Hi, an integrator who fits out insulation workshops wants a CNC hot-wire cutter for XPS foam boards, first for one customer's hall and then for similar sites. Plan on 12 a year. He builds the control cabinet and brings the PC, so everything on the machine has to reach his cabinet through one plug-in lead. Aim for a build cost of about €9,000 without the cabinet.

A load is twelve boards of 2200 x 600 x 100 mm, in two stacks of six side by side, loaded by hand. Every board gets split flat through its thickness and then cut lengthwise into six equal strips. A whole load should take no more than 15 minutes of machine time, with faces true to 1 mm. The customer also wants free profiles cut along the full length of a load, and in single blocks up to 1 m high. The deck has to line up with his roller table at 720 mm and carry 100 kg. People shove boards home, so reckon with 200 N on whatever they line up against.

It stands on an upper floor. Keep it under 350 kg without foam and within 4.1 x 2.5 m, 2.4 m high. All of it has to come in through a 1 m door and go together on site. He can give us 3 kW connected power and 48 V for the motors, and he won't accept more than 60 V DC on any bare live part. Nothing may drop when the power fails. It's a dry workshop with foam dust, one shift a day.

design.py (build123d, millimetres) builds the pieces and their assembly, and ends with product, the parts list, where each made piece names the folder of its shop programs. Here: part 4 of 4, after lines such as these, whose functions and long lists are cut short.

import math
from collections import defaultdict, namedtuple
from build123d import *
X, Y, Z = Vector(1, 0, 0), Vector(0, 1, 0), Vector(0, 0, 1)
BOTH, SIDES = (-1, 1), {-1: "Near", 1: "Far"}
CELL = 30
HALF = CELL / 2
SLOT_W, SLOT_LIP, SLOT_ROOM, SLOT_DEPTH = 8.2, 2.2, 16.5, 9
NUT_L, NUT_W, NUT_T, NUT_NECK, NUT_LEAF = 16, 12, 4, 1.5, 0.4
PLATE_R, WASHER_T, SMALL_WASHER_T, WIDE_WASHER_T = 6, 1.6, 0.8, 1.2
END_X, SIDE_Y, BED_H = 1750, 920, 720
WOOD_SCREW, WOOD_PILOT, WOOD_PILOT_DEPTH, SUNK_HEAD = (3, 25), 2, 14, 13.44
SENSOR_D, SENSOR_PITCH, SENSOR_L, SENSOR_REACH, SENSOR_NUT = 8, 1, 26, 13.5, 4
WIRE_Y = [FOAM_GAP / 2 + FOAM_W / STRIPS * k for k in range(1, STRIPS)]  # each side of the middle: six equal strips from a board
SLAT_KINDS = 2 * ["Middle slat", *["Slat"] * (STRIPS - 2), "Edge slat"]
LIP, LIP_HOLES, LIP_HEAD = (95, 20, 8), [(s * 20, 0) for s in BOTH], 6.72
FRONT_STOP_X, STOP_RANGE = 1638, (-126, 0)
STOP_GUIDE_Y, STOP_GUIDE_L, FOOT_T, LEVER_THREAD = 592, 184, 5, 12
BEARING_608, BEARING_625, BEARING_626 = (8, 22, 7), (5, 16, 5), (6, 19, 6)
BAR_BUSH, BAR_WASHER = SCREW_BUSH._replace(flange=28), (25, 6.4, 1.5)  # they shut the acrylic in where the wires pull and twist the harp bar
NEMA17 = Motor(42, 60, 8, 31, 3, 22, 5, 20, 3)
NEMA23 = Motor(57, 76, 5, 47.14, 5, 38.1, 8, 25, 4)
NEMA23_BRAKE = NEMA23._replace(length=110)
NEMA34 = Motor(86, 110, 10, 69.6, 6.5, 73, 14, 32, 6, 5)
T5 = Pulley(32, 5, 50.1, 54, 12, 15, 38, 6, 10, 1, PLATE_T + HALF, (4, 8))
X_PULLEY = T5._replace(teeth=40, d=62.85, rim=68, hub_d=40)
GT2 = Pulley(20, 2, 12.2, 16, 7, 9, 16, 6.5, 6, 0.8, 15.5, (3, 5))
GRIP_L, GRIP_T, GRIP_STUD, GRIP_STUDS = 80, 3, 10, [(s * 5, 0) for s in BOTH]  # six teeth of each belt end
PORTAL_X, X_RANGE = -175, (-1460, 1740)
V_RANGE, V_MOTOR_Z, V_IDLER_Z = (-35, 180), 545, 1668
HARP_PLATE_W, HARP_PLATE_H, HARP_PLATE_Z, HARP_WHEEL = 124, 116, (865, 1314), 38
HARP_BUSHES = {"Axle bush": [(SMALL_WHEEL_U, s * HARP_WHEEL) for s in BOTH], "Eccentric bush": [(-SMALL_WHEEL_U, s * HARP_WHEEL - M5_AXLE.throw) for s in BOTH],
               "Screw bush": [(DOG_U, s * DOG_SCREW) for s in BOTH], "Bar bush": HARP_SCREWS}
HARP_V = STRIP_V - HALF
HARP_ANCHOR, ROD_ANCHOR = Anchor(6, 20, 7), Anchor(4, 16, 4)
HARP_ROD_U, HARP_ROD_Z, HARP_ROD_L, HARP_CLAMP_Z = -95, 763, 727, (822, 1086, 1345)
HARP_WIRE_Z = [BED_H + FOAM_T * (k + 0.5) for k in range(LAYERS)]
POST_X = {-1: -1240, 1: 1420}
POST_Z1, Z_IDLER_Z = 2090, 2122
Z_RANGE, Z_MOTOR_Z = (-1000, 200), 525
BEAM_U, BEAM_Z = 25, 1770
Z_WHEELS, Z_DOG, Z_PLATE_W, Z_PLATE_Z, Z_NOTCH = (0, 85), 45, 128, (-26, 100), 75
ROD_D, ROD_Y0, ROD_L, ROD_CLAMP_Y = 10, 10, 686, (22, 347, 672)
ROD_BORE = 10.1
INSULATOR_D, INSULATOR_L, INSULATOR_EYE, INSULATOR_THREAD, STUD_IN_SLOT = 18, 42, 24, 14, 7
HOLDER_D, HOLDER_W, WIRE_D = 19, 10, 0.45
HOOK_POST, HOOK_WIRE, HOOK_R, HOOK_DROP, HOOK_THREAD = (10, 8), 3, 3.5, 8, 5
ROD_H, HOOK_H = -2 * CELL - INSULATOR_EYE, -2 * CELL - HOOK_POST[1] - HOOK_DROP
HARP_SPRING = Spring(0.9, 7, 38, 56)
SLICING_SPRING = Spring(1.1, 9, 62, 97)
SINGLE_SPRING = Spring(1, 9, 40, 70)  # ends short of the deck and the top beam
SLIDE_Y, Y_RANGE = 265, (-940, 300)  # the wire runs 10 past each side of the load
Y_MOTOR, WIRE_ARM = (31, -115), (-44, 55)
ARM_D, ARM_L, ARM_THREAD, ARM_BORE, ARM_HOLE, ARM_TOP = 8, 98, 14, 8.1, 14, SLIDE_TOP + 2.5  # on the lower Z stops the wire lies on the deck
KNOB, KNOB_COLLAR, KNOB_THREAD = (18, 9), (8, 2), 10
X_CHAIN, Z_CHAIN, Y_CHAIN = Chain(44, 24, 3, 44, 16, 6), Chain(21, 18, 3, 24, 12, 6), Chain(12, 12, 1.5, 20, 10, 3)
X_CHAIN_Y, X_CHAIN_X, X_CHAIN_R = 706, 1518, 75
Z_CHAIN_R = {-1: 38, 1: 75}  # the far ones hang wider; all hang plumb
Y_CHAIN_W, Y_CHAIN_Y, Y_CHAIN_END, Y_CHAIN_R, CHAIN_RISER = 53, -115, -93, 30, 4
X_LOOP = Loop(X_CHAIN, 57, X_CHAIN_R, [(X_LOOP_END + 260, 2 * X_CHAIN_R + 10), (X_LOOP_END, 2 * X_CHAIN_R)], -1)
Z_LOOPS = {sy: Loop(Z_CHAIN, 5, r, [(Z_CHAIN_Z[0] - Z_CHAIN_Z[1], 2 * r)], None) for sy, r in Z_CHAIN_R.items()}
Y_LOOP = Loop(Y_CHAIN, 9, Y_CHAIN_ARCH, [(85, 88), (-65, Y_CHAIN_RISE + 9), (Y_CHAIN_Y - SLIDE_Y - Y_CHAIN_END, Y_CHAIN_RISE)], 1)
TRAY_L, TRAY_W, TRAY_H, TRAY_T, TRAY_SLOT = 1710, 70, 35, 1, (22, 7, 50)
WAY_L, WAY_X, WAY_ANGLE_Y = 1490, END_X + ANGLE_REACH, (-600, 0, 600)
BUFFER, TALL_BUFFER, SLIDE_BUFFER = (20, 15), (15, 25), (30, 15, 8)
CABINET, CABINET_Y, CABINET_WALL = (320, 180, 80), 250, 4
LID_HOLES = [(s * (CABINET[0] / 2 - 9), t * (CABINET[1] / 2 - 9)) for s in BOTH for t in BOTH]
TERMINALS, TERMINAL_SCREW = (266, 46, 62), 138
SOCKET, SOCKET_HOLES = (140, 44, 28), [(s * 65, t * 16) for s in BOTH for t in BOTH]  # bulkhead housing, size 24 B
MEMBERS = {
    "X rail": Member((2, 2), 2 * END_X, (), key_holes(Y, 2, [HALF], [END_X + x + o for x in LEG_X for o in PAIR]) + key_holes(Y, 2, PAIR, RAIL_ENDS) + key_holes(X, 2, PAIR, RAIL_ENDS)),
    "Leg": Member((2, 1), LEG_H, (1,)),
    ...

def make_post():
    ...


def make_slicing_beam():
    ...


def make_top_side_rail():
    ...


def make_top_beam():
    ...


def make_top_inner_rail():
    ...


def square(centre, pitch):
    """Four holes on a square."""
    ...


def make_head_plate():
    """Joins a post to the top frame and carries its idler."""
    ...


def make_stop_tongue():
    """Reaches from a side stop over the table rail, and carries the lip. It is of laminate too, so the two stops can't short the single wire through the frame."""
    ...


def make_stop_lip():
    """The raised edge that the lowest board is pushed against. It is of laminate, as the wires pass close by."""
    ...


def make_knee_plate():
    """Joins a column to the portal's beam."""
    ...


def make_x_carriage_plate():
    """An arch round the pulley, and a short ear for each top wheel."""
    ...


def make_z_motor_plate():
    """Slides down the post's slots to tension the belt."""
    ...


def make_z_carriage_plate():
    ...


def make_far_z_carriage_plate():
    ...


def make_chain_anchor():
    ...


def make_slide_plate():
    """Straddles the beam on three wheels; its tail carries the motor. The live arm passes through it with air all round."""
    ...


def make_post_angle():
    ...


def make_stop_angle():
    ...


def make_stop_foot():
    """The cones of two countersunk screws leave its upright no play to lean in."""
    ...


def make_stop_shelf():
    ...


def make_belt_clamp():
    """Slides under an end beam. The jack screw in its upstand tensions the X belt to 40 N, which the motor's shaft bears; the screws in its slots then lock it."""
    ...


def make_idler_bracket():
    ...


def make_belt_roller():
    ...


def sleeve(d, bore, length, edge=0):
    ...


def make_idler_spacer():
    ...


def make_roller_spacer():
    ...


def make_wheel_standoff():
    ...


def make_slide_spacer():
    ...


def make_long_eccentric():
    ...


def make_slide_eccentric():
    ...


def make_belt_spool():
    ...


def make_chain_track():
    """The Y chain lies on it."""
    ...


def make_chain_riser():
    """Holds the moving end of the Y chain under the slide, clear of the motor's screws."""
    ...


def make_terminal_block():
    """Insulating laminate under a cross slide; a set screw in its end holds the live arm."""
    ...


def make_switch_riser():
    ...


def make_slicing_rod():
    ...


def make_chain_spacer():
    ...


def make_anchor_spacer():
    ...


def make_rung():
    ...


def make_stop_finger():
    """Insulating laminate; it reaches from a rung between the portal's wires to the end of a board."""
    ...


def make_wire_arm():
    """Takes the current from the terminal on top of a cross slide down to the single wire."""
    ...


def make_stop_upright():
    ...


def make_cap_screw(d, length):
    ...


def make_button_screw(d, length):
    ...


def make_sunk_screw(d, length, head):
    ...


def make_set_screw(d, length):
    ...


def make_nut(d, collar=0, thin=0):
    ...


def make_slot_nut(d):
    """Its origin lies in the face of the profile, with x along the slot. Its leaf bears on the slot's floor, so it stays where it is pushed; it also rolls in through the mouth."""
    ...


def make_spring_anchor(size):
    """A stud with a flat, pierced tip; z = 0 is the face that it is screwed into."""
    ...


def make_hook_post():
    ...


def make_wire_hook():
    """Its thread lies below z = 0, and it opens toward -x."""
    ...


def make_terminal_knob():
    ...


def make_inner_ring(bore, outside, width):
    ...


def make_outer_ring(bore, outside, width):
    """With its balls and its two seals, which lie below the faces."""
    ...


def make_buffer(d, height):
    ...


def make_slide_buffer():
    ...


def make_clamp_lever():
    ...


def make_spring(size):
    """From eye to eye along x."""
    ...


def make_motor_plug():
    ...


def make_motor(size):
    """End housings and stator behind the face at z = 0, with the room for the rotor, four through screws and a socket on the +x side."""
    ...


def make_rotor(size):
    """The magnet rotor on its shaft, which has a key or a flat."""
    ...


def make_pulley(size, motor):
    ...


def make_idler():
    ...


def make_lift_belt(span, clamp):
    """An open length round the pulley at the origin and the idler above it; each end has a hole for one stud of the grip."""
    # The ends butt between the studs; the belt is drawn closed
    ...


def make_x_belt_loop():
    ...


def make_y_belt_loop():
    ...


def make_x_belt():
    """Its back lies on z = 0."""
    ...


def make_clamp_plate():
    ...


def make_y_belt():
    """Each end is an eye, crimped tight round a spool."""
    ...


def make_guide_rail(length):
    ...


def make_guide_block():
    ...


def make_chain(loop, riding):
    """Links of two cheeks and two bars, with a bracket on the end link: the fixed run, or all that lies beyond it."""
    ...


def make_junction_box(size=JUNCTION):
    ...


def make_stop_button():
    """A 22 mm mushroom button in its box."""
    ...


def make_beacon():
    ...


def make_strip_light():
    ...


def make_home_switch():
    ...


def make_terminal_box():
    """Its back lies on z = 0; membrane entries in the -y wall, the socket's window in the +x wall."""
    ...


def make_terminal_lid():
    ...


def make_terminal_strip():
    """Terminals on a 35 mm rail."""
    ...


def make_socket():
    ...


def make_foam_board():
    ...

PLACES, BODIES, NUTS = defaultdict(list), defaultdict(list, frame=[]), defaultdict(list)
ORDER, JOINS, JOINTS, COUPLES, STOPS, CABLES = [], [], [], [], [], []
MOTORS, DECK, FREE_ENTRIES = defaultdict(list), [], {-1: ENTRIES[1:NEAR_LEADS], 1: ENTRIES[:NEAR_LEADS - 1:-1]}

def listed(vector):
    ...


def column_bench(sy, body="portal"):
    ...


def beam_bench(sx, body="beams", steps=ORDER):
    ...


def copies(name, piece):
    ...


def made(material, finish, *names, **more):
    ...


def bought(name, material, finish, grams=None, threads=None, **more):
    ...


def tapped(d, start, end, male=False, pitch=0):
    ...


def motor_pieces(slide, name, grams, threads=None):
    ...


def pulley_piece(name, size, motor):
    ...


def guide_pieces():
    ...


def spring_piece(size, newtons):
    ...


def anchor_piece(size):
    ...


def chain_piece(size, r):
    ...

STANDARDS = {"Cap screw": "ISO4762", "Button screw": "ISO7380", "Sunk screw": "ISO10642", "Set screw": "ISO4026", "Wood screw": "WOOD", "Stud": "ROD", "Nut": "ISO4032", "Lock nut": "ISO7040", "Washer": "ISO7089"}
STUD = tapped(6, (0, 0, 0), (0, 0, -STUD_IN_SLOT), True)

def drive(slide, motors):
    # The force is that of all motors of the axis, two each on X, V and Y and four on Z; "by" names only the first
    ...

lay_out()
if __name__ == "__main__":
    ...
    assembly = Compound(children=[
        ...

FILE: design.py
        *copies("V motor rotor", make_rotor(NEMA23_BRAKE)),  # V motor rotor
        *copies("Pulley bore 8", make_pulley(T5, NEMA23)),  # Pulley bore 8
        *copies("Junction box", make_junction_box()),  # Junction box
        *copies("Motor plug", make_motor_plug()),  # Motor plug
        *copies("Idler bracket", make_idler_bracket()),  # Idler bracket
        *copies("Idler", make_idler()),  # Idler
        *copies("Idler spacer", make_idler_spacer()),  # Idler spacer
        *copies("V belt", make_lift_belt(V_IDLER_Z - V_MOTOR_Z, HARP_PLATE_Z[1] - V_MOTOR_Z)),  # V belt
        *copies("X carriage plate", make_x_carriage_plate()),  # X carriage plate
        *copies("X motor", make_motor(NEMA23)),  # X motor
        *copies("X motor rotor", make_rotor(NEMA23)),  # X motor rotor
        *copies("X pulley", make_pulley(X_PULLEY, NEMA23)),  # X pulley
        *copies("Belt roller", make_belt_roller()),  # Belt roller
        *copies("Long eccentric", make_long_eccentric()),  # Long eccentric
        *copies("Wheel standoff", make_wheel_standoff()),  # Wheel standoff
        *copies("X drag chain upper run", make_chain(X_LOOP, riding=True)),  # X drag chain upper run
        *copies("X belt loop", make_x_belt_loop()),  # X belt loop
        *copies("X belt", make_x_belt()),  # X belt
        *copies("Belt clamp", make_belt_clamp()),  # Belt clamp
        *copies("Clamp plate", make_clamp_plate()),  # Clamp plate
        *copies("Buffer", make_buffer(*BUFFER)),  # Buffer
        *copies("Switch riser", make_switch_riser()),  # Switch riser
        *copies("X home switch", make_home_switch()),  # X home switch
        *copies("Strip light", make_strip_light()),  # Strip light
        *copies("Slide buffer", make_slide_buffer()),  # Slide buffer
        *copies("Knee plate", make_knee_plate()),  # Knee plate
        *copies("Stop angle", make_stop_angle()),  # Stop angle
        *copies("Stop tongue", make_stop_tongue()),  # Stop tongue
        *copies("Stop lip", make_stop_lip()),  # Stop lip
        *copies("Stop upright", make_stop_upright()),  # Stop upright
        *copies("Rung", make_rung()),  # Rung
        *copies("Stop foot", make_stop_foot()),  # Stop foot
        *copies("Stop finger", make_stop_finger()),  # Stop finger
        *copies("Stop shelf", make_stop_shelf()),  # Stop shelf
        *copies("Stop rail", make_guide_rail(STOP_GUIDE_L)),  # Stop rail
        *copies("Stop block", make_guide_block()),  # Stop block
        *copies("Stop switch", make_home_switch()),  # Stop switch
        *copies("Clamp lever", make_clamp_lever()),  # Clamp lever
        *copies("Post", make_post()),  # Post
        *copies("Post angle", make_post_angle()),  # Post angle
        *copies("Slicing beam", make_slicing_beam()),  # Slicing beam
        *copies("Slicing rod", make_slicing_rod()),  # Slicing rod
        *copies("Rod anchor", make_spring_anchor(ROD_ANCHOR)),  # Rod anchor
        *copies("Hook post", make_hook_post()),  # Hook post
        *copies("Wire hook", make_wire_hook()),  # Wire hook
        *copies("Slicing spring", make_spring(SLICING_SPRING)),  # Slicing spring
        *copies("Single spring", make_spring(SINGLE_SPRING)),  # Single spring
        *copies("Z carriage plate", make_z_carriage_plate()),  # Z carriage plate
        *copies("Far Z carriage plate", make_far_z_carriage_plate()),  # Far Z carriage plate
        *copies("Belt spool", make_belt_spool()),  # Belt spool
        *copies("Chain track", make_chain_track()),  # Chain track
        *copies("Chain riser", make_chain_riser()),  # Chain riser
        *copies("Y drag chain", make_chain(Y_LOOP, riding=False)),  # Y drag chain
        *copies("Slide plate", make_slide_plate()),  # Slide plate
        *copies("Y motor", make_motor(NEMA17)),  # Y motor
        *copies("Y motor rotor", make_rotor(NEMA17)),  # Y motor rotor
        *copies("Pulley bore 5", make_pulley(GT2, NEMA17)),  # Pulley bore 5
        *copies("Roller spacer", make_roller_spacer()),  # Roller spacer
        *copies("Bearing 626 outer", make_outer_ring(*BEARING_626)),  # Bearing 626 outer
        *copies("Bearing 626 inner", make_inner_ring(*BEARING_626)),  # Bearing 626 inner
        *copies("Wire arm", make_wire_arm()),  # Wire arm
        *copies("Terminal block", make_terminal_block()),  # Terminal block
        *copies("Terminal knob", make_terminal_knob()),  # Terminal knob
        *copies("Slide spacer", make_slide_spacer()),  # Slide spacer
        *copies("Slide eccentric", make_slide_eccentric()),  # Slide eccentric
        *copies("Tall buffer", make_buffer(*TALL_BUFFER)),  # Tall buffer
        *copies("Y home switch", make_home_switch()),  # Y home switch
        *copies("Y drag chain end", make_chain(Y_LOOP, riding=True)),  # Y drag chain end
        *copies("Y belt loop", make_y_belt_loop()),  # Y belt loop
        *copies("Y belt", make_y_belt()),  # Y belt
        *copies("Z motor plate", make_z_motor_plate()),  # Z motor plate
        *copies("Z motor", make_motor(NEMA34)),  # Z motor
        *copies("Z motor rotor", make_rotor(NEMA34)),  # Z motor rotor
        *copies("Pulley bore 14", make_pulley(T5, NEMA34)),  # Pulley bore 14
        *copies("Chain anchor", make_chain_anchor()),  # Chain anchor
        *copies("Anchor spacer", make_anchor_spacer()),  # Anchor spacer
        *copies("Near Z drag chain fixed run", make_chain(Z_LOOPS[-1], riding=False)),  # Near Z drag chain fixed run
        *copies("Far Z drag chain fixed run", make_chain(Z_LOOPS[1], riding=False)),  # Far Z drag chain fixed run
        *copies("Chain spacer", make_chain_spacer()),  # Chain spacer
        *copies("Near Z drag chain hanging run", make_chain(Z_LOOPS[-1], riding=True)),  # Near Z drag chain hanging run
        *copies("Far Z drag chain hanging run", make_chain(Z_LOOPS[1], riding=True)),  # Far Z drag chain hanging run
        *copies("Top side rail", make_top_side_rail()),  # Top side rail
        *copies("Head plate", make_head_plate()),  # Head plate
        *copies("Z belt", make_lift_belt(Z_IDLER_Z - Z_MOTOR_Z, BEAM_Z + Z_DOG - Z_MOTOR_Z)),  # Z belt
        *copies("Top beam", make_top_beam()),  # Top beam
        *copies("Top inner rail", make_top_inner_rail()),  # Top inner rail
        *copies("Terminal box", make_terminal_box()),  # Terminal box
        *copies("Terminal strip", make_terminal_strip()),  # Terminal strip
        *copies("Cabinet socket", make_socket()),  # Cabinet socket
        *copies("Terminal lid", make_terminal_lid()),  # Terminal lid
        *copies("Earth washer", sleeve(14, 6.4, WASHER_T)),  # Earth washer
        *copies("Stop button", make_stop_button()),  # Stop button
        *copies("Beacon", make_beacon()),  # Beacon
        *copies("Foam board", make_foam_board()),  # Foam board
        *copies("Button screw M5x30", make_button_screw(5, 30)),  # Button screw M5x30
        *copies("Button screw M4x16", make_button_screw(4, 16)),  # Button screw M4x16
        *copies("Button screw M6x10", make_button_screw(6, 10)),  # Button screw M6x10
        *copies("Button screw M6x12", make_button_screw(6, 12)),  # Button screw M6x12
        *copies("Button screw M6x16", make_button_screw(6, 16)),  # Button screw M6x16
        *copies("Button screw M6x20", make_button_screw(6, 20)),  # Button screw M6x20
        *copies("Button screw M6x25", make_button_screw(6, 25)),  # Button screw M6x25
        *copies("Button screw M8x16", make_button_screw(8, 16)),  # Button screw M8x16
        *copies("Button screw M8x25", make_button_screw(8, 25)),  # Button screw M8x25
        *copies("Cap screw M3x10", make_cap_screw(3, 10)),  # Cap screw M3x10
        *copies("Cap screw M3x30", make_cap_screw(3, 30)),  # Cap screw M3x30
        *copies("Cap screw M3x5", make_cap_screw(3, 5)),  # Cap screw M3x5
        *copies("Cap screw M4x10", make_cap_screw(4, 10)),  # Cap screw M4x10
        *copies("Cap screw M4x12", make_cap_screw(4, 12)),  # Cap screw M4x12
        *copies("Cap screw M4x16", make_cap_screw(4, 16)),  # Cap screw M4x16
        *copies("Cap screw M4x20", make_cap_screw(4, 20)),  # Cap screw M4x20
        *copies("Cap screw M4x6", make_cap_screw(4, 6)),  # Cap screw M4x6
        *copies("Cap screw M4x8", make_cap_screw(4, 8)),  # Cap screw M4x8
        *copies("Cap screw M5x40", make_cap_screw(5, 40)),  # Cap screw M5x40
        *copies("Cap screw M5x50", make_cap_screw(5, 50)),  # Cap screw M5x50
        *copies("Cap screw M6x16", make_cap_screw(6, 16)),  # Cap screw M6x16
        *copies("Cap screw M6x35", make_cap_screw(6, 35)),  # Cap screw M6x35
        *copies("Cap screw M6x45", make_cap_screw(6, 45)),  # Cap screw M6x45
        *copies("Cap screw M6x60", make_cap_screw(6, 60)),  # Cap screw M6x60
        *copies("Cap screw M6x75", make_cap_screw(6, 75)),  # Cap screw M6x75
        *copies("Cap screw M8x20", make_cap_screw(8, 20)),  # Cap screw M8x20
        *copies("Cap screw M8x35", make_cap_screw(8, 35)),  # Cap screw M8x35
        *copies("Cap screw M8x50", make_cap_screw(8, 50)),  # Cap screw M8x50
        *copies("Cap screw M8x75", make_cap_screw(8, 75)),  # Cap screw M8x75
        *copies("Cap screw M8x80", make_cap_screw(8, 80)),  # Cap screw M8x80
        *copies("Lock nut M5", make_nut(5, collar=1.5)),  # Lock nut M5
        *copies("Lock nut M8", make_nut(8, collar=2.4)),  # Lock nut M8
        *copies("Nut M3", make_nut(3)),  # Nut M3
        *copies("Nut M4", make_nut(4)),  # Nut M4
        *copies("Nut M6", make_nut(6)),  # Nut M6
        *copies("Set screw M3x5", make_set_screw(3, 5)),  # Set screw M3x5
        *copies("Set screw M4x8", make_set_screw(4, 8)),  # Set screw M4x8
        *copies("Set screw M6x12", make_set_screw(6, 12)),  # Set screw M6x12
        *copies("Slot nut M3", make_slot_nut(3)),  # Slot nut M3
        *copies("Slot nut M6", make_slot_nut(6)),  # Slot nut M6
        *copies("Slot nut M8", make_slot_nut(8)),  # Slot nut M8
        *copies("Stud M6x25", make_set_screw(6, 25)),  # Stud M6x25
        *copies("Sunk screw M3x10", make_sunk_screw(3, 10, LIP_HEAD)),  # Sunk screw M3x10
        *copies("Sunk screw M6x25", make_sunk_screw(6, 25, SUNK_HEAD)),  # Sunk screw M6x25
        *copies("Washer M4", sleeve(9, 4.3, SMALL_WASHER_T)),  # Washer M4
        *copies("Washer M6", sleeve(12, 6.4, WASHER_T)),  # Washer M6
        *copies("Washer M8", sleeve(16, 8.4, WASHER_T)),  # Washer M8
        *copies("Wide washer M5", sleeve(15, 5.3, WIDE_WASHER_T)),  # Wide washer M5
        *copies("Wide washer M6", sleeve(*BAR_WASHER)),  # Wide washer M6
        *copies("Wood screw 3x25", make_sunk_screw(*WOOD_SCREW, 6)),  # Wood screw 3x25
    ])

    product = {
        "name": "CNC hot-wire foam cutting gantry",
        "yearly": 12,
        "pieces": {
            **made("aluminium 6063-T6", "anodised aluminium", *MEMBERS, "Rung"),  # the extrusion comes anodised
            **made("mild steel S235", "black paint", "T gusset", "Foot gusset", "Top gusset", "Head plate", "Rail bracket", "Knee plate", "X carriage plate", "Belt clamp", "V motor plate", "V motor flange",
                   "Z motor plate", "Z carriage plate", "Far Z carriage plate", "Slide plate", "Corner angle", "Post angle", "Stop angle", "Stop foot", "Stop shelf"),
            **made("mild steel S235", "zinc steel", "Chain anchor", "Belt link", "Idler bracket", "Stop post", "Home flag"),
            **made("free-cutting steel 11SMnPb30", "zinc steel", "Wheel spacer", "Idler spacer", "Roller spacer", "Wheel standoff", "Harp spacer", "Slide spacer",
                   "Eccentric", "Long eccentric", "Harp eccentric", "Slide eccentric", *HARP_BUSHES),
            **made("aluminium 6061-T6", "aluminium", "Anchor strip", "Chain track", "Belt dog", "Belt spool", "Switch riser", "Rod spacer", "Motor spacer", "Chain spacer", "Anchor spacer", "Stop upright"),
            **made("aluminium 6061-T6", "black anodised aluminium", "Chain riser"),
            **made("acetal (POM)", "black plastic", "Wheel", "Plain wheel", "Small wheel", "Belt roller"),
            **made("phenolic laminate", "black plastic", "Insulator", threads=[tapped(6, (0, 0, 0), (0, 0, INSULATOR_THREAD)), tapped(6, (0, 0, INSULATOR_L), (0, 0, INSULATOR_EYE + ROD_D / 2))]),
            **made("brass C360", "nickel", "Wire arm", threads=[tapped(4, (0, 0, 0), (0, 0, ARM_THREAD)), tapped(4, (0, 0, ARM_L), (0, 0, ARM_L - ARM_THREAD))]),
            **made("phenolic laminate", "black plastic", "Stop finger"),
            **made("phenolic laminate", "#7a4a30 plastic", "Stop lip", "Stop tongue"),
            **made("phenolic laminate", "grey plastic", "Terminal block"),
            **made("acrylic", "clear", "Harp plate"),
            **made("brass C360", "brass", "Harp rod", "Slicing rod"),
            **made("brass C360", "brass", "Wire holder", threads=[tapped(4, way * ROD_BORE / 2, way * HOLDER_D / 2) for way in (X, Y)]),
            **made("MDF", "#d9d6cf paint", "Batten", *SLAT_KINDS),
            **{name: {"bought": f"{STANDARDS[kind]} {size}", "finish": "zinc steel"} for name in PLACES for kind, _, size in [name.rpartition(" ")] if kind in STANDARDS},
            **{f"Bearing {size} {ring}": {"bought": f"BEARING {size}"} for size in (608, 625, 626) for ring in ("inner", "outer")},
            **{f"Slot nut M{d}": bought(f"roll-in T-slot nut M{d} with spring leaf, slot 8", "steel", "zinc steel", threads=[tapped(d, (0, 0, NUT_NECK - SLOT_LIP), (0, 0, -SLOT_LIP - NUT_T))]) for d in (3, 6, 8)},
            **motor_pieces("X", "stepper motor NEMA 23, 1.9 N m, 2.8 A", (800, 330)),
            **motor_pieces("V", "stepper motor NEMA 23, 1.9 N m, 2.8 A, with power-off brake 24 V 2 N m", (1100, 380)),
            **motor_pieces("Z", "stepper motor NEMA 34, 4.5 N m, 5 A, with power-off brake 24 V 6 N m", (2300, 1100)),
            **motor_pieces("Y", "stepper motor NEMA 17, 0.65 N m, 2.1 A", (350, 150), [tapped(3, (x, y, 0), (x, y, -5)) for x, y in square((0, 0), NEMA17.pitch)]),
            "Pulley bore 8": pulley_piece("T5", T5, NEMA23), "Pulley bore 14": pulley_piece("T5", T5, NEMA34),
            "Pulley bore 5": pulley_piece("GT2", GT2, NEMA17), "X pulley": pulley_piece("T5", X_PULLEY, NEMA23),
            "Idler": bought("toothed idler pulley T5, 32 teeth, seat 22", "aluminium", "aluminium"),
            **{name: bought(f"toothed belt T5 x 10, steel cord, cut from {metres} m", "TPU", "#d8d8d0 plastic") for name, metres in (("X belt", 3.8), ("X belt loop", 3.8), ("V belt", 2.5), ("Z belt", 3.5))},
            **{name: bought("toothed belt GT2 x 6, glass cord, cut from 2.2 m", "rubber CR", "black rubber") for name in ("Y belt", "Y belt loop")},
            "Belt grip": bought("toothed clamp plate T5 x 10 with two studs M3", "steel", "zinc steel", threads=[tapped(3, (*at, GRIP_STUD / 2), (*at, GRIP_STUD), True) for at in GRIP_STUDS]),
            "Clamp plate": bought("toothed clamp plate T5 x 10 with four holes", "aluminium", "aluminium"),
            "Motor plug": bought("keyed motor plug, 6 poles, 9 A, friction lock", "PA6", "black plastic"),
            **guide_pieces(),
            "Buffer": bought("rubber buffer 20 x 15 with stud M6", "rubber NR", "black rubber", threads=[STUD]),
            "Tall buffer": bought("rubber buffer 15 x 25 with stud M6", "rubber NR", "black rubber", threads=[STUD]),
            "Slide buffer": bought("rubber buffer 30 x 15 x 8 with stud M6", "rubber NR", "black rubber", threads=[STUD]),
            "Stop sleeve": bought("rubber sleeve 20 x 13.5 x 16", "rubber NR", "black rubber"),
            **{name: bought(f"internal circlip DIN 472 {bore} x 1", "spring steel", "blackened steel", flexible=True) for name, bore in (("Circlip", 22), ("Small circlip", 16))},
            "Earth washer": bought("toothed contact washer M6", "steel", "zinc steel"),
            "Clamp lever": bought(f"ratcheting clamp lever M6 x {LEVER_THREAD}", "steel", "black plastic", threads=[tapped(6, (0, 0, 0), (0, 0, -LEVER_THREAD), True)]),
            "Harp spring": spring_piece(HARP_SPRING, 20),
            "Slicing spring": spring_piece(SLICING_SPRING, 25),
            "Single spring": spring_piece(SINGLE_SPRING, 23),
            "Spring anchor": anchor_piece(HARP_ANCHOR),
            "Rod anchor": anchor_piece(ROD_ANCHOR),

            "Hook post": bought("insulating standoff 10 x 8, stud M6, thread M4", "PA6-GF30", "#d8d8d0 plastic", threads=[STUD, tapped(4, (0, 0, HOOK_POST[1]), (0, 0, HOOK_POST[1] - HOOK_THREAD - 1))]),
            "Wire hook": bought("screw hook M4", "brass C260", "brass", threads=[tapped(4, (0, 0, 0), (0, 0, -HOOK_THREAD), True)]),
            "Terminal knob": bought("brass terminal screw M4 with insulated knurled head", "brass C360", "black plastic", 5, [tapped(4, (0, 0, 0), (0, 0, -KNOB_THREAD), True)]),
            **{name: chain_piece(X_CHAIN, X_CHAIN_R) for name in ("X drag chain lower run", "X drag chain upper run")},
            **{f"{side} Z drag chain {run} run": chain_piece(Z_CHAIN, Z_CHAIN_R[sy]) for sy, side in SIDES.items() for run in ("fixed", "hanging")},
            **{name: chain_piece(Y_CHAIN, Y_CHAIN_R) for name in ("Y drag chain", "Y drag chain end")},
            "Grommet": bought("cable grommet 9 x 7", "rubber EPDM", "black rubber"),
            "Trunk grommet": bought("cable grommet 19 x 17", "rubber EPDM", "black rubber"),
            "Access plug": bought("blind grommet 19", "rubber EPDM", "grey rubber"),
            **{name: bought(f"perforated cable tray 70 x 35 x {length}", "galvanised steel DX51D", "zinc steel") for name, length in (("Cable tray", TRAY_L), ("Cable way", WAY_L))},
            "Portal switch": bought("inductive switch M8 x 1, 24 V, 3 mm range, side lead", "stainless steel 304", "stainless steel", threads=[
                tapped(SENSOR_D, (0, 0, SENSOR_REACH), (0, 0, SENSOR_REACH - SENSOR_L), True, SENSOR_PITCH)]),
            "Switch nut": {"bought": "ISO4035 M8x1", "finish": "zinc steel"},
            "Wide washer M5": bought("wide washer 5.3 x 15 x 1.2", "steel", "zinc steel"),
            "Wide washer M6": bought("wide washer 6.4 x 25 x 1.5", "steel", "zinc steel"),
            "Home switch": bought("inductive home switch 24 V, 4 mm range, sensing at its top", "PBT-GF30", "black plastic", 12),
            **{name: bought("inductive home switch 24 V, 4 mm range, sensing at its nose", "PBT-GF30", "black plastic", 12) for name in ("X home switch", "Y home switch", "Stop switch")},
            "Junction box": bought("junction box 60 x 50 x 48 with terminals and glands", "PC V0", "black plastic", 110),
            "Terminal box": bought("terminal enclosure 320 x 180 x 80 with gripping membrane entries", "aluminium A380", "light grey paint", threads=[
                *[tapped(4, (x, y, CABINET[2]), (x, y, CABINET[2] - 10)) for x, y in LID_HOLES],
                *[tapped(4, (s * TERMINAL_SCREW, 0, CABINET_WALL), (s * TERMINAL_SCREW, 0, 0)) for s in BOTH],
                *[tapped(4, (CABINET[0] / 2, y, CABINET[2] / 2 + z), (CABINET[0] / 2 - CABINET_WALL, y, CABINET[2] / 2 + z)) for y, z in SOCKET_HOLES]]),
            "Terminal lid": bought("enclosure lid 320 x 180", "aluminium A380", "light grey paint"),
            "Terminal strip": bought("three-level terminal blocks 32 A on 35 mm rail, with earth terminal", "PA6", "grey plastic"),
            "Cabinet socket": bought("keyed modular connector socket, 6 x 40 A and 72 x 10 A", "aluminium", "grey paint"),
            "Stop button": bought("emergency stop button 22 mm in box, 2 NC contacts", "PC V0", "#c0281e plastic", 150),
            "Beacon": bought("warning lamp with buzzer, LED 24 V 3 W", "PC", "#e08a10 plastic", 160),
            "Strip light": bought("LED strip light 24 V 14 W", "PC", "white plastic", 300),
            "Foam board": bought("XPS board 2200 x 600 x 100", "foam", "#e8a0c0 plastic", 4200, prop=True),
        },
        "bodies": dict(BODIES),
        "joins": JOINS,
        # The load is set against the stop while the portal's wires wait between its fingers. The portal splits it leftward and parks; the beams then slice it.
        # The controller moves V and Z only while the stop switch sees the stop drawn back, and lets the beams down only with the portal parked.
        # Slicing wires that are set off the deck's gaps stop on the deck. For free shapes they are unhooked.
        # The controller keeps the single wire 3 clear of the side stops' lips; for a cut that leaves the near face lower than that, the tongues are unscrewed.
        "joints": [
            {"name": "X", "type": "slide", "on": "frame", "moves": "portal", "at": [PORTAL_X, 0, BED_H], "axis": listed(X), "range": X_RANGE},
            {"name": "V", "type": "slide", "on": "portal", "moves": "harps", "at": [PORTAL_X, 0, HARP_CLAMP_Z[1]], "axis": listed(Z), "range": V_RANGE},
            {"name": "Z", "type": "slide", "on": "frame", "moves": "beams", "at": [sum(POST_X.values()) / 2, 0, BEAM_Z], "axis": listed(Z), "range": Z_RANGE, "after": {"X": X_RANGE[0]}},
            {"name": "Y", "type": "slide", "on": "beams", "moves": "slides", "at": [sum(POST_X.values()) / 2, SLIDE_Y, BEAM_Z + CELL], "axis": listed(Y), "range": Y_RANGE},
            {"name": "front stop", "type": "slide", "on": "frame", "moves": "front stop", "at": [FRONT_STOP_X, 0, BED_H], "axis": listed(X), "range": STOP_RANGE, "holds_by": ["Stop foot-1", "Table rail-1"]},
            *JOINTS,
        ],
        "stops": STOPS,
        "couples": COUPLES,
        "drives": [drive(slide, motors) for slide, motors in MOTORS.items()],
        # The only load on the tools is the drag of the wires in the foam.
        "tools": [
            {"on": "Harp rod-1", "at": listed(column_bench(-1).point((HARP_ROD_U, HARP_V, HARP_WIRE_Z[3]))), "payload_kg": 0.5},
            {"on": "Slicing rod-3", "at": listed(beam_bench(1).point((HALF, -WIRE_Y[0], ROD_H))), "payload_kg": 2},
            {"on": "Wire arm-2", "at": listed(beam_bench(1).point((WIRE_ARM[0], SLIDE_Y + WIRE_ARM[1], ARM_TOP - ARM_L))), "payload_kg": 0.2},
        ],
        # Mains ends in the separate control cabinet, at a main switch, a 16 A breaker and a 30 mA residual-current device.
        # Its supplies, each with a fuse of its own there, come through the socket and the terminal strip:
        #   48 V 20 A for ten stepper drivers: X 2 x 2.8 A, V 2 x 2.8 A, Z 4 x 5 A, Y 2 x 2.1 A
        #   24 V 5 A for six brakes (one relay output), ten home switch inputs, three portal switches, the stop switch, strip light and beacon
        #   heating from an isolated, regulated 2 kW supply of smooth DC, 58 V at most since wires and rods are bare; contactors give it to one system at a time:
        #     slicing 58 V 32 A, portal 31 V 19 A, single wire 56 V 3.2 A
        #     That is 3.2 A and 70 W/m in wire of 6.85 ohm/m. The kerf takes 7.6 kJ/m2, so with a fifth lost the wires cut XPS at 450 mm/min; the drives' speeds are rapids.
        # Each rod has a 4 mm2 core of its own all the way (5 mm as a single cable), fused in the cabinet at 20 A for a slicing rod and 25 A for a harp rod.
        # The single wire (fused at 4 A) and the X, V and Y motors have cores of 0.5 mm2, the Z motors of 0.75 mm2. Each motor lead ends in a keyed plug.
        # All leads drop from the terminal box into the cable way on the right tie. Nine go on through the X chain: for each column those of X motor,
        #   V motor with brake, V home switch and harp rod, and that of the light. The far column's four run inside the portal.
        # Each post has a 7 mm cable to its Z motor and brake and a 3 mm one to its home switch. Its chain takes a heating cable and one of 7 x 0.5 to a box on the carriage.
        #   Each of those feeds one slicing rod (16 A); the far ones also Y motor and single wire, through the Y chain, the near ones the Y home switch.
        # The X home switches, the portal switches, the stop switch, the beacon and the four stop buttons have leads of their own. The buttons lie in series; each opens
        #   the safety relay, which cuts heating and 48 V and drops the brakes. The frame is earthed by a lead from the terminal rail to a stud on the end beam.
        "cables": CABLES,
        # Springs are stretched by their wires, and plugs and lid go on after wiring
        "order": ORDER,
        "show": [
            {"move": {"X": X_RANGE[0]}, "seconds": 2},
            {"move": {"V": V_RANGE[1], "Y": Y_RANGE[1]}, "seconds": 0.6},
            {"move": {"Z": Z_RANGE[0]}, "seconds": 1.8},
            {"move": {"Z": 0}, "seconds": 1.2},
            {"move": {"V": 0, "Y": Y_RANGE[0] / 2}, "seconds": 0.8},
            {"move": {"front stop": STOP_RANGE[0]}, "seconds": 0.5},
        ],
        # These lengths set the gauge of rails and posts
        "tolerances": {name: {"datums": [[CELL - 1, 0, 0]], "features": [{"at": [CELL - 1, 0, MEMBERS[name].length], "place": 0.6}]} for name in ("Slicing beam", "End beam", "End tie")},
        "carries": [{"on": DECK, "newtons": 1100}],
        "spec": {"grams": 250000, "volts": 48, "watts": 3000},
    }
